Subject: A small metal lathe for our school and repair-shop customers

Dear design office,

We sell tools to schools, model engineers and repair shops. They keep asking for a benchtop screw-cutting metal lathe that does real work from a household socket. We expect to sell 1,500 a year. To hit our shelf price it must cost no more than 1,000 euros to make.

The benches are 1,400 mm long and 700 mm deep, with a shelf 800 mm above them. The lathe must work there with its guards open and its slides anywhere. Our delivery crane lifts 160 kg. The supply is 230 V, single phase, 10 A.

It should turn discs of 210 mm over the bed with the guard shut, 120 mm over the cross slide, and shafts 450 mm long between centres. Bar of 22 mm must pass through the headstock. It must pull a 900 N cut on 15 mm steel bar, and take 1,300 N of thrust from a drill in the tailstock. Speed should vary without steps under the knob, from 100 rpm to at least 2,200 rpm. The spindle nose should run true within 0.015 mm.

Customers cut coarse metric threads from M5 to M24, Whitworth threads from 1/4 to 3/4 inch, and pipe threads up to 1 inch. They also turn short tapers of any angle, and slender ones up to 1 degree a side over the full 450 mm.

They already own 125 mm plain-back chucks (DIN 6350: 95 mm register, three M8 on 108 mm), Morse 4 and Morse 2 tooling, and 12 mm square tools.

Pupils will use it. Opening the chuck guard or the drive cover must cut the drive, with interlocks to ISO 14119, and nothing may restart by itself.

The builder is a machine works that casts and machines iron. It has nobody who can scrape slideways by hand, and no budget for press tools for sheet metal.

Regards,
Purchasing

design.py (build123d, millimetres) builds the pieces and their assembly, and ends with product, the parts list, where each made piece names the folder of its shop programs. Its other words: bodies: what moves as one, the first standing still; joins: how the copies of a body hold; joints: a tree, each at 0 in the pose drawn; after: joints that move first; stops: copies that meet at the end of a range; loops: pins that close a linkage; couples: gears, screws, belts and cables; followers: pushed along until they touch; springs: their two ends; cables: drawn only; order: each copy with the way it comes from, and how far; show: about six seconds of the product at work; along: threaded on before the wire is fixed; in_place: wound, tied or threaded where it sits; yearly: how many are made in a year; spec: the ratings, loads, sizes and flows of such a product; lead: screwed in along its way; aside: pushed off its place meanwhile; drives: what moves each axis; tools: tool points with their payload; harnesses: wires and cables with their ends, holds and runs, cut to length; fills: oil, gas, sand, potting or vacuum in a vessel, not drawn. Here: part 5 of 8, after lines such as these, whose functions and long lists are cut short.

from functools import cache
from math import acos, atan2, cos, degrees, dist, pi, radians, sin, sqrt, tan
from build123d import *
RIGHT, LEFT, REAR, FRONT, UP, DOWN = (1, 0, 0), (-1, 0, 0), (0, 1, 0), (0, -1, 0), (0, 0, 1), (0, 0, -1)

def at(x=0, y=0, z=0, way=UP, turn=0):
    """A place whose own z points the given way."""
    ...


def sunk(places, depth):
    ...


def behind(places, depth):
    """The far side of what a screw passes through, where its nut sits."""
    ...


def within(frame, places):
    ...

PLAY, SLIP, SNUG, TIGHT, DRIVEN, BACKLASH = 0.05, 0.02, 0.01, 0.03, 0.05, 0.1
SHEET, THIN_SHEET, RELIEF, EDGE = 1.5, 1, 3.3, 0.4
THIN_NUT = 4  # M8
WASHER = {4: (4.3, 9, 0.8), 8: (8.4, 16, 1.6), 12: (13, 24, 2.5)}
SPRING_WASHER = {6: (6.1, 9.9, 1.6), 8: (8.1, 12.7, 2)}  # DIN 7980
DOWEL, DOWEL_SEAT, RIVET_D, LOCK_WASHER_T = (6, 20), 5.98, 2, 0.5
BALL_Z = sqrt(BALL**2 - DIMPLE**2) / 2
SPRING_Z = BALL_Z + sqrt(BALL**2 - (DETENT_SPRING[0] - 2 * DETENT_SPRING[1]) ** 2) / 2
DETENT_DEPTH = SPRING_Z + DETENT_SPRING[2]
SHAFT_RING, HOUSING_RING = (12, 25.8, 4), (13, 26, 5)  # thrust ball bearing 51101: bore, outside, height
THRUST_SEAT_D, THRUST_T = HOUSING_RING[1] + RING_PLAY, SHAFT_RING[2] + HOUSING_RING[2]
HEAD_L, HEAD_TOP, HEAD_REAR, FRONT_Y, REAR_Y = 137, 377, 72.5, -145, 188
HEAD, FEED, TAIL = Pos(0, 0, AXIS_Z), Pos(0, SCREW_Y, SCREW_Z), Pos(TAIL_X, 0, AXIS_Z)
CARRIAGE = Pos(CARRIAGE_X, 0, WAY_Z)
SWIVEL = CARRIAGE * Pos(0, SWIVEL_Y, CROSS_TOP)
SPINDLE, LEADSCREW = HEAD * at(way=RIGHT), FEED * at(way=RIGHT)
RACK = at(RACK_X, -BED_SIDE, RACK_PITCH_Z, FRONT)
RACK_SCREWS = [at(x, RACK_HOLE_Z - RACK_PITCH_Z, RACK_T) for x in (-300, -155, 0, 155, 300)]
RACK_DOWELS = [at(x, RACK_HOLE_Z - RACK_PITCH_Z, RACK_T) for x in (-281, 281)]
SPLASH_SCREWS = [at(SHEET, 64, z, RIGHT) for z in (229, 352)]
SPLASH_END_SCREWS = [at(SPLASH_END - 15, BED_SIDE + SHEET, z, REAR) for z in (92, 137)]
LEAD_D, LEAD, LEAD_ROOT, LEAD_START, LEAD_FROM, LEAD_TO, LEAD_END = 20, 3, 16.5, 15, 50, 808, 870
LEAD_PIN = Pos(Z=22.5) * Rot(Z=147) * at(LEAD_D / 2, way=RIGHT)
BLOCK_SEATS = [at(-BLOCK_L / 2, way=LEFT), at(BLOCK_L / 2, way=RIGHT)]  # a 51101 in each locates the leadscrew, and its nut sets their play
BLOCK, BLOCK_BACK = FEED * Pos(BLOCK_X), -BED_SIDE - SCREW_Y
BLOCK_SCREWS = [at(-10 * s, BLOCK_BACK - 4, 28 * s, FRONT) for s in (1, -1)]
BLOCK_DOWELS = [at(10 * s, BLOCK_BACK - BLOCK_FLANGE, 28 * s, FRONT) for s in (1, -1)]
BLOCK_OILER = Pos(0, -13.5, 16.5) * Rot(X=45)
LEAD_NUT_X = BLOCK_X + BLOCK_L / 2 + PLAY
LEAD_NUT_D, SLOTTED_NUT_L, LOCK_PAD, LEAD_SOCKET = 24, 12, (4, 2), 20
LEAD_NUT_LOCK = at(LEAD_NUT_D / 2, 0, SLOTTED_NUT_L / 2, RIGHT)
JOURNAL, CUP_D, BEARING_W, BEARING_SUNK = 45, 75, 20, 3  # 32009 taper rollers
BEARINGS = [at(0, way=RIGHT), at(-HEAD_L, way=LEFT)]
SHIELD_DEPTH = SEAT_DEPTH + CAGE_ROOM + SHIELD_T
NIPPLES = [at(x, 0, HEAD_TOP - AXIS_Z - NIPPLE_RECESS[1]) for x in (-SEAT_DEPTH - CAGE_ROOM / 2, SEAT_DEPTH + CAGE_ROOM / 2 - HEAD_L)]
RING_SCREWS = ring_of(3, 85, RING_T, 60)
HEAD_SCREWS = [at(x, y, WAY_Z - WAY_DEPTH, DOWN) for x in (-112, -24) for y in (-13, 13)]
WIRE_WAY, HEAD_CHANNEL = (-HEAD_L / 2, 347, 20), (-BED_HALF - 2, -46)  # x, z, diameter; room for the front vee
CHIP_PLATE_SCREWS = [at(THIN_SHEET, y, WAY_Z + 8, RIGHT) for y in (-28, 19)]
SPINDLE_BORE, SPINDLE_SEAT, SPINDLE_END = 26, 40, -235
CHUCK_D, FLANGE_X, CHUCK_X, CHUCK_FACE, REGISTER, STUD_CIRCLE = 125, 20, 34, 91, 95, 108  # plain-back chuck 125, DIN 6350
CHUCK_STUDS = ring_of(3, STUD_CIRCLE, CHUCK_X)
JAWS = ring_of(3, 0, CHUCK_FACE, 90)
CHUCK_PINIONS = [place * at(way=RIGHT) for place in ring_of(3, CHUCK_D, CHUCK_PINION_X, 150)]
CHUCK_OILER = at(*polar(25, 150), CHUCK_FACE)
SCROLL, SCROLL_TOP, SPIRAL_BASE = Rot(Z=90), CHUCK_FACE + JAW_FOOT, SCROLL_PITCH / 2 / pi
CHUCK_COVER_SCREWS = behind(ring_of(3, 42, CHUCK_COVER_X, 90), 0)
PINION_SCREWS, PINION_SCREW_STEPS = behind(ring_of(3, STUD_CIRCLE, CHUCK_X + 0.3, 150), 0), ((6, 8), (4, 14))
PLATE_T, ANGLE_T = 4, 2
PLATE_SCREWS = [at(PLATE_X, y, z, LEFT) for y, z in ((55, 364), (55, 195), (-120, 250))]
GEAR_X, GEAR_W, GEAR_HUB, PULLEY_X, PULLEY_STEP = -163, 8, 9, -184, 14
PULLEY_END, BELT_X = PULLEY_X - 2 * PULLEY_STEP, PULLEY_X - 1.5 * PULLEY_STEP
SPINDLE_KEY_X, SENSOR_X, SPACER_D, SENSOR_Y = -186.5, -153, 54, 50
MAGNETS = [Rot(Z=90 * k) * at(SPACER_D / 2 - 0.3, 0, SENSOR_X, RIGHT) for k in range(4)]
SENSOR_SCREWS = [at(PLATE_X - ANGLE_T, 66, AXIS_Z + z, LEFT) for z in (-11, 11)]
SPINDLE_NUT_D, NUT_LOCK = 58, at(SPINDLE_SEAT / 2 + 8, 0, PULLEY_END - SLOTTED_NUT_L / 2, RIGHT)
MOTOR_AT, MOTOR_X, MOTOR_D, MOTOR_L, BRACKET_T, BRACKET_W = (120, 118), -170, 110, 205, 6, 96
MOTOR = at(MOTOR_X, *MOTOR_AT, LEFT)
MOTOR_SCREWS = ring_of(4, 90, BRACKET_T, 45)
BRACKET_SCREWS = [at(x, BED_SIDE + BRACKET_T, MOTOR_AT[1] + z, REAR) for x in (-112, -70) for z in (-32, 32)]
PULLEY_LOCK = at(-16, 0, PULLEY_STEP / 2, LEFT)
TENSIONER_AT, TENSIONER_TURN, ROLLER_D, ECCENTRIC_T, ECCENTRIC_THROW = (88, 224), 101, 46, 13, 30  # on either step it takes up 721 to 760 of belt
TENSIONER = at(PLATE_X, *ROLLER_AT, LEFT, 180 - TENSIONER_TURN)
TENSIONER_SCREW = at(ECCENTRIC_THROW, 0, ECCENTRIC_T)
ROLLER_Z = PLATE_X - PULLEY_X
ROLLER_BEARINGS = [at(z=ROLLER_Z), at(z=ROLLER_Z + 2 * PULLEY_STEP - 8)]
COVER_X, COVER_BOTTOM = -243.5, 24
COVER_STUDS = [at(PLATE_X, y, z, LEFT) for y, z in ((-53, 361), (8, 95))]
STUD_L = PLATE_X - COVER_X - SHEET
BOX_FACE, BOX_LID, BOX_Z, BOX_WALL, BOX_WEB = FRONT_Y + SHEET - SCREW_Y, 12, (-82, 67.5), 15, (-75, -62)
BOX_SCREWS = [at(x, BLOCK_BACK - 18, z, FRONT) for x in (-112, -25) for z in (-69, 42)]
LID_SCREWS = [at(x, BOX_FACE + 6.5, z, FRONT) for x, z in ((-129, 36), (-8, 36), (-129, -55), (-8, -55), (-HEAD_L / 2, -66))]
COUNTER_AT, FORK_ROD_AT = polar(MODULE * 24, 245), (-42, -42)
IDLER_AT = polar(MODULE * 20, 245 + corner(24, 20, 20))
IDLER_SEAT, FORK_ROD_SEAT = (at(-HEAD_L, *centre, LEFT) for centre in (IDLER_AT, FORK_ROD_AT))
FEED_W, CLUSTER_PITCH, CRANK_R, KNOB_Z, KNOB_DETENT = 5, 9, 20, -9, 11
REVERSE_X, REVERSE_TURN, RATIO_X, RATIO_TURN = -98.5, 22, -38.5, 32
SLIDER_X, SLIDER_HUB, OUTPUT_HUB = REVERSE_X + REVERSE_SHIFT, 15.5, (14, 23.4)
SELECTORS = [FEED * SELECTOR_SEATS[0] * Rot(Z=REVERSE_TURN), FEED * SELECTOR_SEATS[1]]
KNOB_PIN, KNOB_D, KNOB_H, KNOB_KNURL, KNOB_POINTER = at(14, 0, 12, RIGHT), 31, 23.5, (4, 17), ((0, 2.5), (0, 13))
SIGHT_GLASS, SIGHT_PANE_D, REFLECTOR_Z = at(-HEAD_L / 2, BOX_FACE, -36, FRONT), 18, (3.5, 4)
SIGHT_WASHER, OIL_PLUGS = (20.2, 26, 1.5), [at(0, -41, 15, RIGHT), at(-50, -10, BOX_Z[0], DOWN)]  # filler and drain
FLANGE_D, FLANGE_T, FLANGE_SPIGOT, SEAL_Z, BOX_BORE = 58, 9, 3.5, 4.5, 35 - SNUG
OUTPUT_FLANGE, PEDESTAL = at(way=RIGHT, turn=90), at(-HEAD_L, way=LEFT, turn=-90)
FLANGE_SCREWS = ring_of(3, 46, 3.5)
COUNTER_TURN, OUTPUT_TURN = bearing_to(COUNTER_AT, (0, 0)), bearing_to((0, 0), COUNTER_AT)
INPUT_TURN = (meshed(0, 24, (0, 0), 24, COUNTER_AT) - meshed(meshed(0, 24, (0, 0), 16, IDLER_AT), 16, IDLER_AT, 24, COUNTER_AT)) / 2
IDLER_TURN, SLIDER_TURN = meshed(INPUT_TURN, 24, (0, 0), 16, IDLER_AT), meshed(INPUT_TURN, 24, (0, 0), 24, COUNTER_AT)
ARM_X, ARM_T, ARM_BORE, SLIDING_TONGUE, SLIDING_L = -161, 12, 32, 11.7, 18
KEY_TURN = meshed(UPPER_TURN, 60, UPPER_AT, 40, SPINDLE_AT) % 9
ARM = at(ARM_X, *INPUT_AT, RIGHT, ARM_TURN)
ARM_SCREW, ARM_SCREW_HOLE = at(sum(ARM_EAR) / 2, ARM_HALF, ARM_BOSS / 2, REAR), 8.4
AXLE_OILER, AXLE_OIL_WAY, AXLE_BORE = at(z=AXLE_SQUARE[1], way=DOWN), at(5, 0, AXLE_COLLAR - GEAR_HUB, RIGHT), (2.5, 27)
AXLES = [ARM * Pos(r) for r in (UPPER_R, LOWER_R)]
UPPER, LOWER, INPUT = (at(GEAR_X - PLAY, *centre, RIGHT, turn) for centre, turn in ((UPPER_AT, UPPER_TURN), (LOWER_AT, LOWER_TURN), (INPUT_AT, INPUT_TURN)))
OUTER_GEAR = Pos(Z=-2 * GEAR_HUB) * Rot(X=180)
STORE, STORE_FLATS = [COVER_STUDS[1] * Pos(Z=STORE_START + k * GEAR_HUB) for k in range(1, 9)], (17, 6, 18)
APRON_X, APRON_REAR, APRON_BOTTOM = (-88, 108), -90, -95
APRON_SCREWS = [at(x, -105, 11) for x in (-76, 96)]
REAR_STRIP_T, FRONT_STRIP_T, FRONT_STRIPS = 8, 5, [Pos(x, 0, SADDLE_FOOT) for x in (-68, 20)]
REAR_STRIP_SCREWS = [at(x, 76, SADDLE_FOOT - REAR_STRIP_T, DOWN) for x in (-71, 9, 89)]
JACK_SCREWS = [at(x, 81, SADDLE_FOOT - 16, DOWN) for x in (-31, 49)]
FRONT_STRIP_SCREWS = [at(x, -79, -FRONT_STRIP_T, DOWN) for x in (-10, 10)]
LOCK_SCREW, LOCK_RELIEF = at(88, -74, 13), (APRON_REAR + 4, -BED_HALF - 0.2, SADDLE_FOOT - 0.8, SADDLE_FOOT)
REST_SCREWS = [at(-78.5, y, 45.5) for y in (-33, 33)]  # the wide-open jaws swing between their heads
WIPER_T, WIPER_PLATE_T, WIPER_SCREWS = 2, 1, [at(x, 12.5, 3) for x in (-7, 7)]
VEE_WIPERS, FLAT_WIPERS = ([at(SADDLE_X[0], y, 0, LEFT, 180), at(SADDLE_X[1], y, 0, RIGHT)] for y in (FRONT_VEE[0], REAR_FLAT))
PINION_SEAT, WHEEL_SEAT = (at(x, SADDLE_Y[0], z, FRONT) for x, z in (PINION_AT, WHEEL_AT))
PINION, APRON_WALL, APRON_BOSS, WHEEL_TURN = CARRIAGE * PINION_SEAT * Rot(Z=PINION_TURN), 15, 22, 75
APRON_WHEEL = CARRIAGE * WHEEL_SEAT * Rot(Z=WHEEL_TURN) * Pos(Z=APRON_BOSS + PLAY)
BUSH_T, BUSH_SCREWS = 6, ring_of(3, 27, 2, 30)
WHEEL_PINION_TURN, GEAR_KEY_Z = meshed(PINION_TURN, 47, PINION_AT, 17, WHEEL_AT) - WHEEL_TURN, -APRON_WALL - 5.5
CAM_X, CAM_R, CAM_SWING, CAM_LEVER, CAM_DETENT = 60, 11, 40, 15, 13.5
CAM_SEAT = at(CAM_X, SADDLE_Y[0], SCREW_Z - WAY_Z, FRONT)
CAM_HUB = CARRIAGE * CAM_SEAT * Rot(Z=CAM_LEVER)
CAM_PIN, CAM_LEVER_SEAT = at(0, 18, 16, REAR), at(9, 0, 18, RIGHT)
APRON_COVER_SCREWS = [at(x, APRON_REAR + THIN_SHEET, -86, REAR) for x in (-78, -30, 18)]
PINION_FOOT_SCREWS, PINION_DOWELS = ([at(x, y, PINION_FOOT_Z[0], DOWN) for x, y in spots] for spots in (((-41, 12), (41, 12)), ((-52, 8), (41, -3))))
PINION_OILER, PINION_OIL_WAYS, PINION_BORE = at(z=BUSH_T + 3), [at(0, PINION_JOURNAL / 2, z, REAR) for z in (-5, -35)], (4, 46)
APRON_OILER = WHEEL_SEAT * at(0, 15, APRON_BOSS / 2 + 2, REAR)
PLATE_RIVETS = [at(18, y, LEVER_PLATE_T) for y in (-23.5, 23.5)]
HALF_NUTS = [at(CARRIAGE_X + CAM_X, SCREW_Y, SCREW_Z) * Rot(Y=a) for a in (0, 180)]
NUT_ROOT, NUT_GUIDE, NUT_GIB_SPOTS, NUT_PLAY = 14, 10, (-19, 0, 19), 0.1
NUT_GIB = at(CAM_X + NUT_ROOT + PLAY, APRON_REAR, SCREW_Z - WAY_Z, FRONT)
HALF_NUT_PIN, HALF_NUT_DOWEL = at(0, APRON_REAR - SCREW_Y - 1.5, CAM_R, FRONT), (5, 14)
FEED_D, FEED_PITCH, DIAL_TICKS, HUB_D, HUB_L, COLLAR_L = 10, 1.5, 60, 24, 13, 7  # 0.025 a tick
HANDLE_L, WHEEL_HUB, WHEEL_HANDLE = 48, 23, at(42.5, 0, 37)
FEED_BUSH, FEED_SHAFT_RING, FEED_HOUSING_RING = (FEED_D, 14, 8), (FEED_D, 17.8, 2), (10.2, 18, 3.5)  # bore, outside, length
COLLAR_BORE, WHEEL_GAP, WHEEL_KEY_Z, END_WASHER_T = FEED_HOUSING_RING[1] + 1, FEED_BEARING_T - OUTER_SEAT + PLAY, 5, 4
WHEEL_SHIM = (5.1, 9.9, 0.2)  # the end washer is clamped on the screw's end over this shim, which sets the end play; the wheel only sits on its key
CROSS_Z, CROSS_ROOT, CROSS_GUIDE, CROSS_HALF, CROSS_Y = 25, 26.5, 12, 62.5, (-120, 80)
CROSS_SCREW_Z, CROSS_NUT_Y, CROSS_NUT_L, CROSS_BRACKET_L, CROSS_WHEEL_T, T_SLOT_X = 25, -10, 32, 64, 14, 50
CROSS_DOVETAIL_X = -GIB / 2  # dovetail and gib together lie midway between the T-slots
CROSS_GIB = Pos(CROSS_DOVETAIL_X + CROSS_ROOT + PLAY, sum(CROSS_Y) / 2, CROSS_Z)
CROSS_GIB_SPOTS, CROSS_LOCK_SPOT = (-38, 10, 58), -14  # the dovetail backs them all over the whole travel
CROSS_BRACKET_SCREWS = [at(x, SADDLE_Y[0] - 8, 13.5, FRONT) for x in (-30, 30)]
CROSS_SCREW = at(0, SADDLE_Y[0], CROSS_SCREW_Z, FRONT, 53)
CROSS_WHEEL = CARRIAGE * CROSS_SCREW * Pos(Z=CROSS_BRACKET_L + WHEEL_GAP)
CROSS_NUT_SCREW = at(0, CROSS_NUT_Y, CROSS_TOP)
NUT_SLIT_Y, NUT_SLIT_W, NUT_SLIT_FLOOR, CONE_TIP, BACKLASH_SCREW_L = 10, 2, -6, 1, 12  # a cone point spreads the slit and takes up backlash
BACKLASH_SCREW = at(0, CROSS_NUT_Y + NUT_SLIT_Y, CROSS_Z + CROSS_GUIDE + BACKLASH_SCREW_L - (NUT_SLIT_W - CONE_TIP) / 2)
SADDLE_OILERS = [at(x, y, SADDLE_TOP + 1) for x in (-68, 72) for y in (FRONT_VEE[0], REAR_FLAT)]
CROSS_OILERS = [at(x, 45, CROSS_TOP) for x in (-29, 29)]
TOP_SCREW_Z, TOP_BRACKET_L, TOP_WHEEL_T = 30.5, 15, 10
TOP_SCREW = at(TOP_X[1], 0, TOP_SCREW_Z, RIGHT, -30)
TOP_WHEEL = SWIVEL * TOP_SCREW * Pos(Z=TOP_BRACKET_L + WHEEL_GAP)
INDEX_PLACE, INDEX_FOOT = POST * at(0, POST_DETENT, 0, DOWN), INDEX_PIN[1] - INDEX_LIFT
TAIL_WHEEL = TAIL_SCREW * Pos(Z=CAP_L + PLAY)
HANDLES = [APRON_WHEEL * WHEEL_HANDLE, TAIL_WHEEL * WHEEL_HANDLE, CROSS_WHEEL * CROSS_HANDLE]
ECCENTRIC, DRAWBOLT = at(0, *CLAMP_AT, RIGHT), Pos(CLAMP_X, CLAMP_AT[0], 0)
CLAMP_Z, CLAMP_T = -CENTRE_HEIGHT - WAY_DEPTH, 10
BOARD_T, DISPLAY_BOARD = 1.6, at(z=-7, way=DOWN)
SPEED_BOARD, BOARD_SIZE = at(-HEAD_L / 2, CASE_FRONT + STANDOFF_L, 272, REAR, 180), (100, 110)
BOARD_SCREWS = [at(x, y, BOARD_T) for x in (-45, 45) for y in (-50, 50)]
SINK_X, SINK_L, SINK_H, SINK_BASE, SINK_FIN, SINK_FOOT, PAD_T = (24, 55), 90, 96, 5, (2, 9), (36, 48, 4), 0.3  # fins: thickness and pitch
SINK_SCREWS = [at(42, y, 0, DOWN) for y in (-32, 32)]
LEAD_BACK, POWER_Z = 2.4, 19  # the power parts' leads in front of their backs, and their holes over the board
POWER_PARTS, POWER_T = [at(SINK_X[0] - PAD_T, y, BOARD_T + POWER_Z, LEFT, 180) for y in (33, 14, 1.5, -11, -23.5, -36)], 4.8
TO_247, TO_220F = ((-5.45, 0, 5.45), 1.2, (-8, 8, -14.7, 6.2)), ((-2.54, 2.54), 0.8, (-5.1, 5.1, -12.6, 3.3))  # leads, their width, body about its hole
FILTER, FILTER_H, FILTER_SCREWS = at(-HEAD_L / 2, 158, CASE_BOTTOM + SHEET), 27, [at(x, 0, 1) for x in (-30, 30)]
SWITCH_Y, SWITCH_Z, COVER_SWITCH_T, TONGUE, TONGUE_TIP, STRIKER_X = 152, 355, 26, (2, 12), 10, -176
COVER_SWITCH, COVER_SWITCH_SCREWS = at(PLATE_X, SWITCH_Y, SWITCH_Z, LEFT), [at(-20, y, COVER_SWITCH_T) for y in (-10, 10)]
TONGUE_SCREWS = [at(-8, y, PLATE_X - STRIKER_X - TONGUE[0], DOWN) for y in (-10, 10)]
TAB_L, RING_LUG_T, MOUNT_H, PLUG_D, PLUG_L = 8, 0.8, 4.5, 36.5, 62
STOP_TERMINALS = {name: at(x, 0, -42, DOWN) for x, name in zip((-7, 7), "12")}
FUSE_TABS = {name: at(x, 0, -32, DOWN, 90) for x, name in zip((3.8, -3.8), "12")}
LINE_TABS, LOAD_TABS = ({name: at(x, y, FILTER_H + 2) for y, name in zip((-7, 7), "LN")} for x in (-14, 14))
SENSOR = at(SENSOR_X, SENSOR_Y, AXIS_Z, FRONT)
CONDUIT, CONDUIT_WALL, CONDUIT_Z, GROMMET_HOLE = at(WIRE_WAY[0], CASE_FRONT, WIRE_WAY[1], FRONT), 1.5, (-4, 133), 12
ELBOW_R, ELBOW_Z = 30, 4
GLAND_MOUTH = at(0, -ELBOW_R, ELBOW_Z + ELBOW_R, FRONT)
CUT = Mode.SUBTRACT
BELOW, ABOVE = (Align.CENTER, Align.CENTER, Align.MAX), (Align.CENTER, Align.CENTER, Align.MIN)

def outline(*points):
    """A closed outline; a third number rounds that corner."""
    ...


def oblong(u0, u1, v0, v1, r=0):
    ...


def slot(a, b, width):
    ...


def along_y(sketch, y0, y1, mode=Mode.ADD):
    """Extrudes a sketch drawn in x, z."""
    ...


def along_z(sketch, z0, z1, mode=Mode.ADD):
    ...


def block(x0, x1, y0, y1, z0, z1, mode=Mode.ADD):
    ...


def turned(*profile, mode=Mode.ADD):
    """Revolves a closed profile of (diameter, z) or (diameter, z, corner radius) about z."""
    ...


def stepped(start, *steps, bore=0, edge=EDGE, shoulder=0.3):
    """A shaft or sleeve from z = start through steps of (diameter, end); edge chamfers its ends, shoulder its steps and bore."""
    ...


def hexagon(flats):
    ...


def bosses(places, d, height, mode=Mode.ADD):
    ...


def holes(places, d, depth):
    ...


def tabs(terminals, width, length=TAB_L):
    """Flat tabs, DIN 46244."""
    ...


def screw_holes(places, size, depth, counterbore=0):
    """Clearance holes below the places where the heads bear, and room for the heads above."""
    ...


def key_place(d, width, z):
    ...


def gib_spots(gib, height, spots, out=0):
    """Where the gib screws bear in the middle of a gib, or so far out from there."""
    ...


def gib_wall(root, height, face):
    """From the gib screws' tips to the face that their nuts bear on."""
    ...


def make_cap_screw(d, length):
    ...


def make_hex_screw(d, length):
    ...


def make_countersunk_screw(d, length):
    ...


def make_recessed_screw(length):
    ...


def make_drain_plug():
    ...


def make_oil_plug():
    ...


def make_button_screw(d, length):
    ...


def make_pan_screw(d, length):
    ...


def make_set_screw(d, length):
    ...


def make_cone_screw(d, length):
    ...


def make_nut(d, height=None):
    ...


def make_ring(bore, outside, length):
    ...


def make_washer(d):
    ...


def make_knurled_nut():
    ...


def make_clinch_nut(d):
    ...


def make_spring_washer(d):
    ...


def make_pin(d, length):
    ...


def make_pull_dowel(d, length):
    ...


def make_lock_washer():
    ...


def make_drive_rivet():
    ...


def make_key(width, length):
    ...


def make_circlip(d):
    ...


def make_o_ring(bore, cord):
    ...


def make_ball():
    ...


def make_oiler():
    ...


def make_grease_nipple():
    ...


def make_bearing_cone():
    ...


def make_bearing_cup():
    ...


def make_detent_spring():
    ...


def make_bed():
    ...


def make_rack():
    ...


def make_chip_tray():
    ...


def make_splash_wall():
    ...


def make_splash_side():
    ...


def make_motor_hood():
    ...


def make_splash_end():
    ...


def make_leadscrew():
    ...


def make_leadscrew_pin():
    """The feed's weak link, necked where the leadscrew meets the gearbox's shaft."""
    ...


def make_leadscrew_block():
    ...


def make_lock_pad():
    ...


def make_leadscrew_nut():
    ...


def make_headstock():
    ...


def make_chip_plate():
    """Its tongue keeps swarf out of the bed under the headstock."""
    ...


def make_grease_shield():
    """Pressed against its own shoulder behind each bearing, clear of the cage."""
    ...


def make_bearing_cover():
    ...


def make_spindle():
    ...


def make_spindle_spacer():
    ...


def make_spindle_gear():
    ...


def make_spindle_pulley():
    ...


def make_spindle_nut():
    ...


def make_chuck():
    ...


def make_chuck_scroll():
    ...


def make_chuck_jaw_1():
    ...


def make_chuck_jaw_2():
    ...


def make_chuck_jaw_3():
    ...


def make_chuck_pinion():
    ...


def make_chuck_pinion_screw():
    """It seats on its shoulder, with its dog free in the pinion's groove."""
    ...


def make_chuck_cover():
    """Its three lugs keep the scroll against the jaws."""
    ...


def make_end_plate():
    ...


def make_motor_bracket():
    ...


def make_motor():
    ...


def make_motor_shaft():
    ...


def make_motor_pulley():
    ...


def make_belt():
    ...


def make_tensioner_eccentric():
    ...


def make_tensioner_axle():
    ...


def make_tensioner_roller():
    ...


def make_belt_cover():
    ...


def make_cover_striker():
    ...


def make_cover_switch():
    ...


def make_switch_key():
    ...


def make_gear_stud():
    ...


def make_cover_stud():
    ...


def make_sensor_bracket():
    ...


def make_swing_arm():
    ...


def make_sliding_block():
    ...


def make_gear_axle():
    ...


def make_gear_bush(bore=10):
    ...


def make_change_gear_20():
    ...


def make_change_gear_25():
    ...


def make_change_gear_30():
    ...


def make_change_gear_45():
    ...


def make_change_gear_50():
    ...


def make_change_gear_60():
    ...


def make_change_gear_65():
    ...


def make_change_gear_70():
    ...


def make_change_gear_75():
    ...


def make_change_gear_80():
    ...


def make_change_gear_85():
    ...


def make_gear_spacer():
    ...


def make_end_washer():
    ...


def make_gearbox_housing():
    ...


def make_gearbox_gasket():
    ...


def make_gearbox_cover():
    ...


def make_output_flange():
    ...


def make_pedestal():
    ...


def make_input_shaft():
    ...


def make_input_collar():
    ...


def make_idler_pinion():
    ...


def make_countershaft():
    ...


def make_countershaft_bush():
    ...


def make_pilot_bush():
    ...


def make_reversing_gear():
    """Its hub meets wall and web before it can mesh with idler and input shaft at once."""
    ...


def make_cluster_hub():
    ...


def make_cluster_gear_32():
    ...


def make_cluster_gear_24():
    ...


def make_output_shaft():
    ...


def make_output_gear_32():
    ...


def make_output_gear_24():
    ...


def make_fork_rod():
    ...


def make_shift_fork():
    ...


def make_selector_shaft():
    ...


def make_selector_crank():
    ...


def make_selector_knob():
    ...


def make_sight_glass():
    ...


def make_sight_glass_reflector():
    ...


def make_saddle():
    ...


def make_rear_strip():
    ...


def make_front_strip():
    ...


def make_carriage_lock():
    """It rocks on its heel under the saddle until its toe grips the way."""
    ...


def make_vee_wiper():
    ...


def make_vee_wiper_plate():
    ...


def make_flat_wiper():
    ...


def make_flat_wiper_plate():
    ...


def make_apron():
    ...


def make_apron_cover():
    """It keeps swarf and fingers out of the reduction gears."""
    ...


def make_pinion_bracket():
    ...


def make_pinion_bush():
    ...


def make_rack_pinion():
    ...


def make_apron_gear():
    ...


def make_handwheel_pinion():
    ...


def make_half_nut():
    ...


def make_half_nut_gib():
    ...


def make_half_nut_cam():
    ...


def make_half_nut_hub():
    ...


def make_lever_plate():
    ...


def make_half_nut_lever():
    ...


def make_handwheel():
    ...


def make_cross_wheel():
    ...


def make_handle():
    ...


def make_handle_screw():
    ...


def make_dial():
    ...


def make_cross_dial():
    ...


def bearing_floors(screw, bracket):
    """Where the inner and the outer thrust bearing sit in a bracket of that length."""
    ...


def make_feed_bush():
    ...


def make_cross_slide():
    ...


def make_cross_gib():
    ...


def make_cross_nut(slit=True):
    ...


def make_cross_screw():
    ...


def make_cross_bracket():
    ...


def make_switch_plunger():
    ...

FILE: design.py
def power_pads():
    return [[part * at(x, -POWER_Z, LEAD_BACK, REAR) for x in leads] for part, (leads, _, _) in zip(POWER_PARTS, [TO_247] + 5 * [TO_220F])]


def make_speed_board():
    with BuildPart() as p:
        Box(*BOARD_SIZE, BOARD_T, align=ABOVE)
        holes(BOARD_SCREWS + SINK_SCREWS, 3.2, BOARD_T)
        for pads, d in zip(power_pads(), [1.5] + 5 * [1.2]):
            holes(pads, d, BOARD_T)
    return p.part


def sink_section():
    """Only its foot stands on the board, clear of the live tracks."""
    (face, tips), (toe, heel, lift), (t, pitch), root = SINK_X, SINK_FOOT, SINK_FIN, SINK_X[0] + SINK_BASE
    fins = [point for top in range(15, SINK_H + 1, pitch) for point in ((root, top - t), (tips, top - t), (tips, top), (root, top))]
    return [(x, BOARD_T + z) for x, z in ((face, lift), (toe, lift), (toe, 0), (heel, 0), (heel, 2 * lift), (root, 2 * lift), *fins[:-1], (face, SINK_H))]


def make_heat_sink():
    with BuildPart() as p:
        along_y(outline(*sink_section()), -SINK_L / 2, SINK_L / 2)
        holes(POWER_PARTS, 3, PAD_T + SINK_BASE)
        holes(SINK_SCREWS, 3, BOARD_T + 2 * SINK_FOOT[2])
    return p.part


@cache
def make_power_part(leads, lead, body):
    with BuildPart() as p:
        along_z(oblong(*body, 0.5), 0, POWER_T)
        for x in leads:
            block(x - lead / 2, x + lead / 2, -POWER_Z - BOARD_T - 1.5, body[2], LEAD_BACK - 0.25, LEAD_BACK + 0.25)
        screw_holes([at(z=POWER_T)], 3, POWER_T)
    return p.part


def make_insulating_pad():
    with BuildPart() as p:
        along_z(oblong(-SINK_L / 2, SINK_L / 2, -17, 12, 1), 0, PAD_T)
        holes([at(-part.position.Y, 0, PAD_T) for part in POWER_PARTS], 3.2, PAD_T)
    return p.part


def make_stop_collar():
    with BuildPart() as p:
        turned((0, -14), (22, -14), (22, 1), (29, 1), (29, 12, 2), (16, 12), (16, 0), (0, 0))
    return p.part


def make_stop_mushroom():
    with BuildPart() as p:
        turned((0, 4), (16 - PLAY, 4), (16 - PLAY, 16), (27, 16), (27, 24), (39, 25, 1), (39, 32, 2), (20, 34, 20), (0, 34))
        with BuildSketch(Plane.XY.offset(32.4)):  # moulded arcs: it is twisted to release
            for start in (80, 200, 320):
                SlotArc(CenterArc((0, 0), 14, start, 80, mode=Mode.PRIVATE), 2)
        extrude(amount=2, mode=CUT)
    return p.part


def make_stop_contact():
    with BuildPart() as p:
        along_z(oblong(-15, 15, -18, 18, 3), -42, -SHEET)
        holes([at()], 22, 15)
        holes(STOP_TERMINALS.values(), 4, 8)
    return p.part


def make_mains_filter():
    with BuildPart() as p:
        along_z(slot((-30, 0), (30, 0), 12), 0, 1)
        along_z(oblong(-23, 23, -18, 18, 3), 0, FILTER_H)
        screw_holes(FILTER_SCREWS, 4, 1)
    return p.part


def make_filter_terminals():
    with BuildPart() as p:
        along_z(oblong(-21, 21, -16, 16, 2), FILTER_H, FILTER_H + 2)
        tabs(LINE_TABS, 6.3)
        tabs(LOAD_TABS, 6.3)
    return p.part


def make_fuse_holder():
    with BuildPart() as p:
        stepped(-32, (10, -10), (12, 0), (16, 3), (13, 10), edge=(0, EDGE))
        tabs(FUSE_TABS, 4.8)
    return p.part


def make_cable_gland():
    """The cord leaves its elbow upward."""
    with BuildPart() as cap_nut:
        turned((8, 0), (20, 0), (20, 9), (14, 14), (8, 14))
    with BuildPart() as p:
        with BuildSketch(Plane.XY.offset(ELBOW_Z)):
            Circle(7.5)
            Circle(5, mode=CUT)
        revolve(axis=Axis((0, -ELBOW_R, ELBOW_Z), RIGHT), revolution_arc=90)
        along_z(hexagon(19), 0, ELBOW_Z)
        bosses([at(way=DOWN)], 16, 8)
        holes([at(z=ELBOW_Z)], 10, ELBOW_Z + 8)
        add(GLAND_MOUTH * cap_nut.part)
    return p.part


def make_conduit():
    """It carries the loom over the spindle."""
    with BuildPart() as p:
        stepped(CONDUIT_Z[0], (WIRE_WAY[2] - PLAY, CONDUIT_Z[1]), bore=WIRE_WAY[2] - 2 * CONDUIT_WALL, edge=0)
    return p.part


@cache
def make_grommet():
    with BuildPart() as p:
        stepped(-SHEET - 2.5, (GROMMET_HOLE + 2, -SHEET), (GROMMET_HOLE, 0), (GROMMET_HOLE + 4, 2.5), bore=GROMMET_HOLE - 4, edge=1, shoulder=0)
    return p.part


@cache
def make_tie_mount():
    with BuildPart() as p:
        along_z(oblong(-9.5, 9.5, -9.5, 9.5, 2), 0, 1.5)
        block(-3, 3, -4.5, 4.5, 1.5, MOUNT_H)
        block(-3, 3, -2.5, 2.5, 1.5, 3.2, CUT)
    return p.part


def make_mains_plug():
    with BuildPart() as p:
        turned((0, -PLUG_L), (PLUG_D, -PLUG_L, 1), (PLUG_D, 22 - PLUG_L, 3), (22, 30 - PLUG_L, 6), (19, -18, 2), (13, -17), (11, 0), (0, 0))  # CEE 7/4
        with PolarLocations(0, 2):
            block(-2, 2, 16, PLUG_D, -PLUG_L, 17 - PLUG_L, CUT)  # earth contacts
        bosses([at(x, 0, -PLUG_L, DOWN) for x in (-9.5, 9.5)], 4.8, 19)
    return p.part


if __name__ == "__main__":
    cap, csk, button, pan_head, grub, nut, pin, ring = make_cap_screw, make_countersunk_screw, make_button_screw, make_pan_screw, make_set_screw, make_nut, make_pin, make_ring
    SIDES, GLASS = within(HEAD, BEARINGS), FEED * SIGHT_GLASS * Pos(Z=SIGHT_WASHER[2])
    SPINDLE_KEY, MOTOR_HUB = SPINDLE * Rot(Z=KEY_TURN), MOTOR * Pos(Z=MOTOR_X - PULLEY_X)
    INPUT_SHAFT, OUTPUT_SHAFT = LEADSCREW * Rot(Z=INPUT_TURN), LEADSCREW * Rot(Z=OUTPUT_TURN)
    COUNTERSHAFT, FLANGES = FEED * at(0, *COUNTER_AT, RIGHT, COUNTER_TURN), within(FEED, [PEDESTAL, OUTPUT_FLANGE])
    AXLE_ENDS = behind(AXLES, ARM_X - GEAR_X + 2 * GEAR_HUB + 2 * PLAY)
    DETENTS = [*(knob * Pos(Y=-KNOB_DETENT) for knob in SELECTORS), CAM_HUB * Pos(-CAM_DETENT)]
    WHEELS, LEVER_WHEELS = [CROSS_WHEEL, TOP_WHEEL], [APRON_WHEEL, TAIL_WHEEL]
    WHEEL_ENDS = [INPUT * OUTER_GEAR, CROSS_WHEEL * Pos(Z=HUB_L + CROSS_WHEEL_T - END_WASHER_T), TOP_WHEEL * Pos(Z=HUB_L + TOP_WHEEL_T - END_WASHER_T)]
    BLOCK_BEARINGS = within(BLOCK, sunk(BLOCK_SEATS, THRUST_T))
    FEED_BEARINGS = bearing_floors(CARRIAGE * CROSS_SCREW, CROSS_BRACKET_L) + bearing_floors(SWIVEL * TOP_SCREW, TOP_BRACKET_L)
    CLAMP_UNDERSIDE = TAIL * DRAWBOLT * at(z=CLAMP_Z - CLAMP_T, way=DOWN)
    assembly = Compound(children=[
        Pos() * make_bed(),  # Bed-1
        RACK * make_rack(),  # Rack-1
        *[RACK * place * make_recessed_screw(20) for place in RACK_SCREWS],  # Rack screw
        *[RACK * place * make_pull_dowel(*DOWEL) for place in RACK_DOWELS],  # Rack dowel
        Pos() * make_chip_tray(),  # Chip tray-1
        Pos() * make_splash_wall(),  # Splash wall-1
        Pos() * make_splash_side(),  # Splash side-1
        Pos() * make_splash_end(),  # Splash end-1
        Pos() * make_motor_hood(),  # Motor hood-1
        *[place * cap(6, 12) for place in SPLASH_SCREWS],  # Splash side screw
        *[place * cap(6, 12) for place in SPLASH_END_SCREWS],  # Splash end screw

        LEADSCREW * make_leadscrew(),  # Leadscrew-1
        LEADSCREW * LEAD_PIN * Pos(Z=-LEAD_D / 2) * make_leadscrew_pin(),  # Leadscrew pin-1
        LEADSCREW * Pos(Z=LEAD_NUT_X) * make_leadscrew_nut(),  # Leadscrew nut-1
        LEADSCREW * Pos(Z=LEAD_NUT_X) * LEAD_NUT_LOCK * grub(5, 5),  # Leadscrew nut screw-1
        LEADSCREW * Pos(Z=LEAD_NUT_X) * LEAD_NUT_LOCK * Pos(Z=-5 - LOCK_PAD[1]) * make_lock_pad(),  # Lock pad-1
        BLOCK * make_leadscrew_block(),  # Leadscrew block-1
        *[BLOCK * place * cap(6, 16) for place in BLOCK_SCREWS],  # Block screw
        *[BLOCK * place * make_pull_dowel(*DOWEL) for place in BLOCK_DOWELS],  # Block dowel
        BLOCK * BLOCK_OILER * make_oiler(),  # Block oiler-1
        *[place * ring(*HOUSING_RING) for place in BLOCK_BEARINGS],  # Block bearing housing ring
        *[place * Pos(Z=HOUSING_RING[2] + play) * ring(*SHAFT_RING) for place, play in zip(BLOCK_BEARINGS, (0, PLAY))],  # Block bearing shaft ring

        HEAD * make_headstock(),  # Headstock-1
        *[place * cap(8, 30) for place in HEAD_SCREWS],  # Headstock screw
        Pos() * make_chip_plate(),  # Chip plate-1
        *[place * pan_head(4, 8) for place in CHIP_PLATE_SCREWS],  # Chip plate screw
        *[HEAD * place * make_grease_nipple() for place in NIPPLES],  # Grease nipple
        *[place * make_grease_shield() for place in sunk(SIDES, SHIELD_DEPTH)],  # Grease shield
        *[place * make_bearing_cup() for place in sunk(SIDES, BEARING_SUNK)],  # Spindle bearing cup
        *[place * make_bearing_cone() for place in sunk(SIDES, BEARING_SUNK)],  # Spindle bearing cone
        *[place * make_bearing_cover() for place in SIDES],  # Bearing cover
        *[side * place * make_hex_screw(4, 12) for side in SIDES for place in RING_SCREWS],  # Bearing cover screw
        SPINDLE * make_spindle(),  # Spindle-1
        SPINDLE * make_spindle_spacer(),  # Spindle spacer-1
        *[SPINDLE * place * ring(0, 6, 3) for place in sunk(MAGNETS, 3)],  # Magnet
        SPINDLE_KEY * key_place(SPINDLE_SEAT, 8, SPINDLE_KEY_X) * make_key(8, 45),  # Spindle key-1
        SPINDLE_KEY * Pos(Z=GEAR_X) * make_spindle_gear(),  # Spindle gear-1
        SPINDLE_KEY * at(z=PULLEY_X, way=DOWN) * make_spindle_pulley(),  # Spindle pulley-1
        SPINDLE * make_spindle_nut(),  # Spindle nut-1
        SPINDLE * NUT_LOCK * grub(5, 6),  # Spindle nut screw-1
        SPINDLE * NUT_LOCK * Pos(Z=-6 - LOCK_PAD[1]) * make_lock_pad(),  # Lock pad-2
        SPINDLE * make_chuck(),  # Chuck-1
        SPINDLE * SCROLL * make_chuck_scroll(),  # Chuck scroll-1
        SPINDLE * JAWS[0] * make_chuck_jaw_1(),  # Chuck jaw 1-1
        SPINDLE * JAWS[1] * make_chuck_jaw_2(),  # Chuck jaw 2-1
        SPINDLE * JAWS[2] * make_chuck_jaw_3(),  # Chuck jaw 3-1
        *[SPINDLE * place * make_chuck_pinion() for place in CHUCK_PINIONS],  # Chuck pinion
        *[SPINDLE * place * make_chuck_pinion_screw() for place in PINION_SCREWS],  # Chuck pinion screw
        SPINDLE * make_chuck_cover(),  # Chuck cover-1
        *[SPINDLE * place * csk(4, 12) for place in CHUCK_COVER_SCREWS],  # Chuck cover screw
        SPINDLE * CHUCK_OILER * make_oiler(),  # Chuck oiler-1
        *[SPINDLE * place * grub(8, 35) for place in behind(CHUCK_STUDS, 22)],  # Chuck stud
        *[SPINDLE * place * nut(8) for place in behind(CHUCK_STUDS, CHUCK_X - FLANGE_X)],  # Chuck nut

        Pos() * make_end_plate(),  # End plate-1
        *[place * cap(6, 16) for place in PLATE_SCREWS],  # End plate screw
        Pos() * make_motor_bracket(),  # Motor bracket-1
        *[place * make_spring_washer(8) for place in BRACKET_SCREWS],  # Motor bracket washer
        *[place * cap(8, 20) for place in sunk(BRACKET_SCREWS, -SPRING_WASHER[8][2])],  # Motor bracket screw
        MOTOR * make_motor(),  # Motor-1
        MOTOR * make_motor_shaft(),  # Motor shaft-1
        *[MOTOR * place * make_spring_washer(6) for place in MOTOR_SCREWS],  # Motor washer
        *[MOTOR * place * cap(6, 16) for place in sunk(MOTOR_SCREWS, -SPRING_WASHER[6][2])],  # Motor screw
        MOTOR_HUB * key_place(12, 4, 15.5) * make_key(4, 30),  # Motor key-1
        MOTOR_HUB * make_motor_pulley(),  # Motor pulley-1
        MOTOR_HUB * PULLEY_LOCK * grub(5, 10),  # Motor pulley screw-1
        at(BELT_X, way=RIGHT) * make_belt(),  # Belt-1
        TENSIONER * make_tensioner_eccentric(),  # Tensioner eccentric-1
        TENSIONER * TENSIONER_SCREW * cap(8, 25),  # Tensioner screw-1
        *[TENSIONER * place * make_clinch_nut(8) for place in behind([TENSIONER_SCREW], ECCENTRIC_T + PLATE_T + SHEET)],  # Tensioner nut
        TENSIONER * make_tensioner_axle(),  # Tensioner axle-1
        TENSIONER * Pos(Z=ROLLER_Z) * make_tensioner_roller(),  # Tensioner roller-1
        *[TENSIONER * place * ring(12, 17.1, 8) for place in ROLLER_BEARINGS],  # Roller bearing inner
        *[TENSIONER * place * ring(17.3, 28, 8) for place in ROLLER_BEARINGS],  # Roller bearing outer
        TENSIONER * Pos(Z=ROLLER_Z + 2 * PULLEY_STEP) * make_circlip(12),  # Roller circlip-1
        COVER_STUDS[0] * make_cover_stud(),  # Cover stud-1
        COVER_STUDS[1] * make_gear_stud(),  # Gear stud-1
        at(COVER_X, way=RIGHT) * make_belt_cover(),  # Belt cover-1
        Pos() * make_cover_striker(),  # Cover striker-1
        COVER_SWITCH * make_switch_key(),  # Switch key-1
        *[COVER_SWITCH * place * pan_head(4, 10) for place in TONGUE_SCREWS],  # Switch key screw
        *[COVER_SWITCH * place * nut(4) for place in behind(TONGUE_SCREWS, TONGUE[0] + ANGLE_T)],  # Switch key nut
        COVER_SWITCH * make_cover_switch(),  # Cover switch-1
        COVER_SWITCH * Pos(Z=TONGUE_TIP) * make_switch_plunger(),  # Cover switch slide-1
        *[place * make_lock_washer() for place in within(COVER_SWITCH, COVER_SWITCH_SCREWS) + SENSOR_SCREWS],  # Bracket washer
        *[COVER_SWITCH * place * pan_head(4, 30) for place in sunk(COVER_SWITCH_SCREWS, -LOCK_WASHER_T)],  # Cover switch screw
        *[place * make_knurled_nut() for place in sunk(COVER_STUDS, -STUD_L - SHEET)],  # Cover nut
        Pos() * make_sensor_bracket(),  # Sensor bracket-1
        *[place * pan_head(4, 8) for place in sunk(SENSOR_SCREWS, -LOCK_WASHER_T)],  # Sensor bracket screw
        SENSOR * Pos(Z=-9) * pin(8, 30),  # Speed sensor-1
        *[place * nut(8, THIN_NUT) for place in (SENSOR, *behind([SENSOR], ANGLE_T))],  # Sensor nut

        ARM * make_swing_arm(),  # Swing arm-1
        ARM * ARM_SCREW * cap(8, 35),  # Swing arm screw-1
        *[place * make_sliding_block() for place in AXLES],  # Sliding block
        *[place * make_gear_axle() for place in AXLES],  # Gear axle
        *[place * AXLE_OILER * make_oiler() for place in AXLES],  # Axle oiler
        *[place * ring(10, 22, 1) for place in AXLE_ENDS],  # Axle washer
        *[place * make_circlip(10) for place in sunk(AXLE_ENDS, -1)],  # Axle circlip
        *[place * make_gear_bush() for place in (UPPER, LOWER)],  # Gear bush
        UPPER * make_change_gear_60(),  # Change gear 60-1
        UPPER * OUTER_GEAR * make_change_gear_30(),  # Change gear 30-1
        LOWER * OUTER_GEAR * make_change_gear_75(),  # Change gear 75-1
        LOWER * make_change_gear_20(),  # Change gear 20-1
        INPUT * make_change_gear_80(),  # Change gear 80-1
        INPUT * OUTER_GEAR * make_gear_spacer(),  # Gear spacer-1
        INPUT * make_input_collar(),  # Input collar-1
        INPUT * key_place(14, 4, -GEAR_HUB) * make_key(4, 14),  # Input key-1
        STORE[0] * make_gear_spacer(),  # Gear spacer-2
        STORE[1] * make_change_gear_25(),  # Change gear 25-1
        STORE[2] * make_change_gear_45(),  # Change gear 45-1
        STORE[3] * make_change_gear_50(),  # Change gear 50-1
        STORE[4] * make_change_gear_60(),  # Change gear 60-2
        STORE[5] * make_change_gear_65(),  # Change gear 65-1
        STORE[6] * make_change_gear_70(),  # Change gear 70-1

        STORE[7] * make_change_gear_85(),  # Change gear 85-1
        STORE[7] * make_washer(8),  # Gear stud washer-1
        STORE[7] * Pos(Z=WASHER[8][2]) * nut(8, THIN_NUT),  # Gear stud nut-1
        *[place * make_end_washer() for place in WHEEL_ENDS],  # End washer
        *[place * csk(5, 12) for place in sunk(WHEEL_ENDS, -END_WASHER_T)],  # End screw

        FEED * make_gearbox_housing(),  # Gearbox housing-1
        *[FEED * place * cap(8, 30) for place in BOX_SCREWS],  # Gearbox screw
        FEED * make_gearbox_gasket(),  # Gearbox gasket-1
        FEED * make_gearbox_cover(),  # Gearbox cover-1
        *[FEED * place * cap(6, 20) for place in LID_SCREWS],  # Gearbox cover screw
        *[FEED * place * ring(10.2, 13.5, 1) for place in OIL_PLUGS],  # Oil plug washer
        FEED * OIL_PLUGS[0] * Pos(Z=1) * make_oil_plug(),  # Oil plug-1
        FEED * OIL_PLUGS[1] * Pos(Z=1) * make_drain_plug(),  # Drain plug-1
        FEED * SIGHT_GLASS * ring(*SIGHT_WASHER),  # Sight glass washer-1
        GLASS * make_sight_glass(),  # Sight glass-1
        GLASS * make_sight_glass_reflector(),  # Sight glass reflector-1
        GLASS * Pos(Z=REFLECTOR_Z[1]) * ring(0, SIGHT_PANE_D, 2),  # Sight glass pane-1
        FLANGES[0] * make_pedestal(),  # Pedestal-1
        FLANGES[1] * make_output_flange(),  # Output flange-1
        *[flange * place * cap(5, 12) for flange in FLANGES for place in FLANGE_SCREWS],  # Flange screw
        *[place * make_o_ring(14, 2.65) for place in sunk(FLANGES, -SEAL_Z)],  # Shaft seal
        *[place * ring(15, 21.4, 11) for place in behind(FLANGES, FLANGE_SPIGOT)],  # Gearbox bearing inner
        *[place * ring(21.6, 35, 11) for place in behind(FLANGES, FLANGE_SPIGOT)],  # Gearbox bearing outer
        *[place * make_circlip(15) for place in sunk(FLANGES, FLANGE_SPIGOT)],  # Gearbox circlip
        INPUT_SHAFT * make_input_shaft(),  # Input shaft-1
        LEADSCREW * make_pilot_bush(),  # Pilot bush-1
        FEED * at(0, *IDLER_AT, RIGHT, IDLER_TURN) * make_idler_pinion(),  # Idler pinion-1
        FEED * IDLER_SEAT * make_pull_dowel(8, 70),  # Idler pin-1
        COUNTERSHAFT * make_countershaft(),  # Countershaft-1
        COUNTERSHAFT * key_place(10, 3, -HEAD_L / 2) * make_key(3, 100),  # Countershaft key-1
        *[place * make_countershaft_bush() for place in (COUNTERSHAFT, *behind([COUNTERSHAFT], HEAD_L))],  # Countershaft bush
        COUNTERSHAFT * at(z=SLIDER_X, turn=SLIDER_TURN - COUNTER_TURN) * make_reversing_gear(),  # Reversing gear-1
        COUNTERSHAFT * Pos(Z=RATIO_X) * make_cluster_hub(),  # Cluster hub-1
        COUNTERSHAFT * Pos(Z=RATIO_X) * make_cluster_gear_32(),  # Cluster gear 32-1
        COUNTERSHAFT * Pos(Z=RATIO_X) * make_cluster_gear_24(),  # Cluster gear 24-1
        OUTPUT_SHAFT * make_output_shaft(),  # Output shaft-1
        OUTPUT_SHAFT * at(z=RATIO_X, way=DOWN) * make_output_gear_32(),  # Output gear 32-1
        OUTPUT_SHAFT * at(z=RATIO_X) * make_output_gear_24(),  # Output gear 24-1
        *[OUTPUT_SHAFT * key_place(15, 4, RATIO_X + side * sum(OUTPUT_HUB) / 2) * make_key(4, 8) for side in (-1, 1)],  # Output key
        FEED * at(-HEAD_L, *FORK_ROD_AT, RIGHT) * make_fork_rod(),  # Fork rod-1
        *[FEED * Pos(x) * make_shift_fork() for x in (SLIDER_X, RATIO_X)],  # Shift fork
        *[place * make_selector_shaft() for place in SELECTORS],  # Selector shaft
        *[place * make_o_ring(7.5, 1.5) for place in sunk(SELECTORS, BOX_LID / 2)],  # Selector seal
        *[place * make_selector_crank() for place in sunk(SELECTORS, BOX_LID + 4.1)],  # Selector crank
        *[place * Pos(Y=-CRANK_R) * pin(5, 10) for place in sunk(SELECTORS, BOX_LID + 10.2)],  # Selector pin
        *[place * make_selector_knob() for place in SELECTORS],  # Selector knob
        *[place * KNOB_PIN * Pos(Z=-28) * pin(4, 28) for place in SELECTORS],  # Knob pin
        *[place * make_ball() for place in sunk(DETENTS, -BALL_Z)],  # Detent ball
        *[place * make_detent_spring() for place in sunk(DETENTS, -SPRING_Z) + sunk([INDEX_PLACE], -INDEX_FOOT)],  # Detent spring

        CARRIAGE * make_saddle(),  # Saddle-1
        *[CARRIAGE * place * make_oiler() for place in SADDLE_OILERS],  # Saddle oiler
        *[CARRIAGE * place * cap(6, 35) for place in REST_SCREWS],  # Follow rest screw
        CARRIAGE * make_rear_strip(),  # Rear strip-1
        *[CARRIAGE * place * cap(6, 20) for place in REAR_STRIP_SCREWS],  # Rear strip screw
        *[CARRIAGE * place * grub(5, 16) for place in JACK_SCREWS],  # Jack screw
        *[CARRIAGE * place * nut(5) for place in sunk(JACK_SCREWS, 16 - REAR_STRIP_T)],  # Jack nut
        *[CARRIAGE * place * make_front_strip() for place in FRONT_STRIPS],  # Front strip
        *[CARRIAGE * strip * place * cap(5, 16) for strip in FRONT_STRIPS for place in FRONT_STRIP_SCREWS],  # Front strip screw
        CARRIAGE * make_carriage_lock(),  # Carriage lock-1
        CARRIAGE * LOCK_SCREW * cap(6, 30),  # Carriage lock screw-1
        *[CARRIAGE * place * make_vee_wiper() for place in VEE_WIPERS],  # Vee wiper
        *[CARRIAGE * place * make_vee_wiper_plate() for place in sunk(VEE_WIPERS, -WIPER_T)],  # Vee wiper plate
        *[CARRIAGE * place * make_flat_wiper() for place in FLAT_WIPERS],  # Flat wiper
        *[CARRIAGE * place * make_flat_wiper_plate() for place in sunk(FLAT_WIPERS, -WIPER_T)],  # Flat wiper plate
        *[CARRIAGE * wiper * place * pan_head(3, 8) for end in zip(VEE_WIPERS, FLAT_WIPERS) for wiper in end for place in WIPER_SCREWS],  # Wiper screw
        CARRIAGE * make_apron(),  # Apron-1
        *[CARRIAGE * place * cap(8, 35) for place in APRON_SCREWS],  # Apron screw
        CARRIAGE * make_apron_cover(),  # Apron cover-1
        *[CARRIAGE * place * pan_head(4, 6) for place in APRON_COVER_SCREWS],  # Apron cover screw
        CARRIAGE * APRON_OILER * make_oiler(),  # Apron oiler-1
        CARRIAGE * PINION_SEAT * make_pinion_bracket(),  # Pinion bracket-1
        *[CARRIAGE * PINION_SEAT * place * cap(6, 20) for place in PINION_FOOT_SCREWS],  # Pinion bracket screw
        *[CARRIAGE * PINION_SEAT * place * make_pull_dowel(*DOWEL) for place in PINION_DOWELS],  # Pinion bracket dowel
        CARRIAGE * PINION_SEAT * make_pinion_bush(),  # Pinion bush-1
        *[CARRIAGE * PINION_SEAT * place * cap(4, 12) for place in BUSH_SCREWS],  # Pinion bush screw
        PINION * make_rack_pinion(),  # Rack pinion-1
        PINION * PINION_OILER * make_oiler(),  # Pinion oiler-1
        PINION * Pos(Z=-APRON_WALL - 0.55) * make_apron_gear(),  # Apron gear-1
        PINION * key_place(12, 4, GEAR_KEY_Z) * make_key(4, 8),  # Apron gear key-1
        PINION * Pos(Z=BUSH_T + PLAY) * make_circlip(12),  # Pinion circlip-1
        APRON_WHEEL * make_handwheel_pinion(),  # Handwheel pinion-1
        *[place * make_handwheel() for place in LEVER_WHEELS],  # Handwheel
        *[place * key_place(12, 4, WHEEL_HUB / 2) * make_key(4, 14) for place in LEVER_WHEELS],  # Handwheel key
        *[place * make_washer(8) for place in sunk(LEVER_WHEELS, -WHEEL_HUB)],  # Handwheel washer
        *[place * nut(8) for place in sunk(LEVER_WHEELS, -WHEEL_HUB - WASHER[8][2])],  # Handwheel nut
        *[place * make_handle() for place in HANDLES],  # Handle
        *[place * make_handle_screw() for place in HANDLES],  # Handle screw
        *[place * make_half_nut() for place in HALF_NUTS],  # Half nut
        *[place * HALF_NUT_PIN * Pos(Z=HALF_NUT_DOWEL[1]) * make_pull_dowel(*HALF_NUT_DOWEL) for place in HALF_NUTS],  # Half nut pin
        CARRIAGE * NUT_GIB * make_half_nut_gib(),  # Half nut gib-1
        *[CARRIAGE * place * make_hex_screw(5, 35) for place in gib_spots(NUT_GIB, NUT_GUIDE, NUT_GIB_SPOTS, 35)],  # Apron gib screw
        *[CARRIAGE * place * nut(5) for place in gib_spots(NUT_GIB, NUT_GUIDE, NUT_GIB_SPOTS, gib_wall(NUT_ROOT, NUT_GUIDE, APRON_X[1] - CAM_X))],  # Apron gib nut
        CARRIAGE * CAM_SEAT * make_half_nut_cam(),  # Half nut cam-1
        CARRIAGE * CAM_SEAT * make_lever_plate(),  # Lever plate-1
        *[CARRIAGE * CAM_SEAT * place * make_drive_rivet() for place in PLATE_RIVETS],  # Plate rivet
        CAM_HUB * make_half_nut_hub(),  # Half nut hub-1
        CAM_HUB * CAM_PIN * Pos(Z=-35.5) * pin(4, 35),  # Hub pin-1
        CAM_HUB * CAM_LEVER_SEAT * make_half_nut_lever(),  # Half nut lever-1
        DETENTS[2] * Pos(Z=DETENT_DEPTH + 10) * grub(6, 10),  # Detent screw-1

        CARRIAGE * make_cross_slide(),  # Cross slide-1
        *[CARRIAGE * place * make_oiler() for place in CROSS_OILERS],  # Cross slide oiler
        CARRIAGE * CROSS_GIB * make_cross_gib(),  # Cross gib-1
        *[CARRIAGE * place * grub(5, 40) for place in gib_spots(CROSS_GIB, CROSS_GUIDE, CROSS_GIB_SPOTS, 40)],  # Cross gib screw
        *[CARRIAGE * place * nut(5) for place in gib_spots(CROSS_GIB, CROSS_GUIDE, CROSS_GIB_SPOTS, gib_wall(CROSS_ROOT, CROSS_GUIDE, CROSS_HALF - CROSS_DOVETAIL_X))],  # Cross gib nut
        *[CARRIAGE * place * cap(5, 50) for place in gib_spots(CROSS_GIB, CROSS_GUIDE, [CROSS_LOCK_SPOT], 50)],  # Cross lock screw
        CARRIAGE * Pos(0, CROSS_NUT_Y, CROSS_SCREW_Z) * make_cross_nut(),  # Cross nut-1
        CARRIAGE * CROSS_NUT_SCREW * csk(5, 16),  # Cross nut screw-1
        CARRIAGE * BACKLASH_SCREW * make_cone_screw(5, BACKLASH_SCREW_L),  # Backlash screw-1
        CARRIAGE * CROSS_SCREW * make_cross_screw(),  # Cross screw-1
        CARRIAGE * make_cross_bracket(),  # Cross bracket-1
        *[CARRIAGE * place * cap(6, 20) for place in CROSS_BRACKET_SCREWS],  # Cross bracket screw
        CROSS_WHEEL * make_cross_wheel(),  # Cross wheel-1
        CROSS_WHEEL * make_cross_dial(),  # Cross dial-1
        *[place * make_feed_bush() for place in sunk(FEED_BEARINGS[:3], FEED_BUSH[2] + 0.1)],  # Feed bush
        *[place * ring(*FEED_HOUSING_RING) for place in FEED_BEARINGS],  # Feed bearing housing ring
        *[place * Pos(Z=FEED_HOUSING_RING[2] + play) * ring(*FEED_SHAFT_RING) for place, play in zip(FEED_BEARINGS, 2 * (0, PLAY))],  # Feed bearing shaft ring
        *[place * ring(*WHEEL_SHIM) for place in behind(WHEEL_ENDS[1:], 0)],  # Wheel shim
        *[place * key_place(FEED_D, 3, WHEEL_KEY_Z) * make_key(3, 8) for place in WHEELS],  # Wheel key
        *[place * make_dial() for place in (TOP_WHEEL, TAIL_WHEEL)],  # Dial
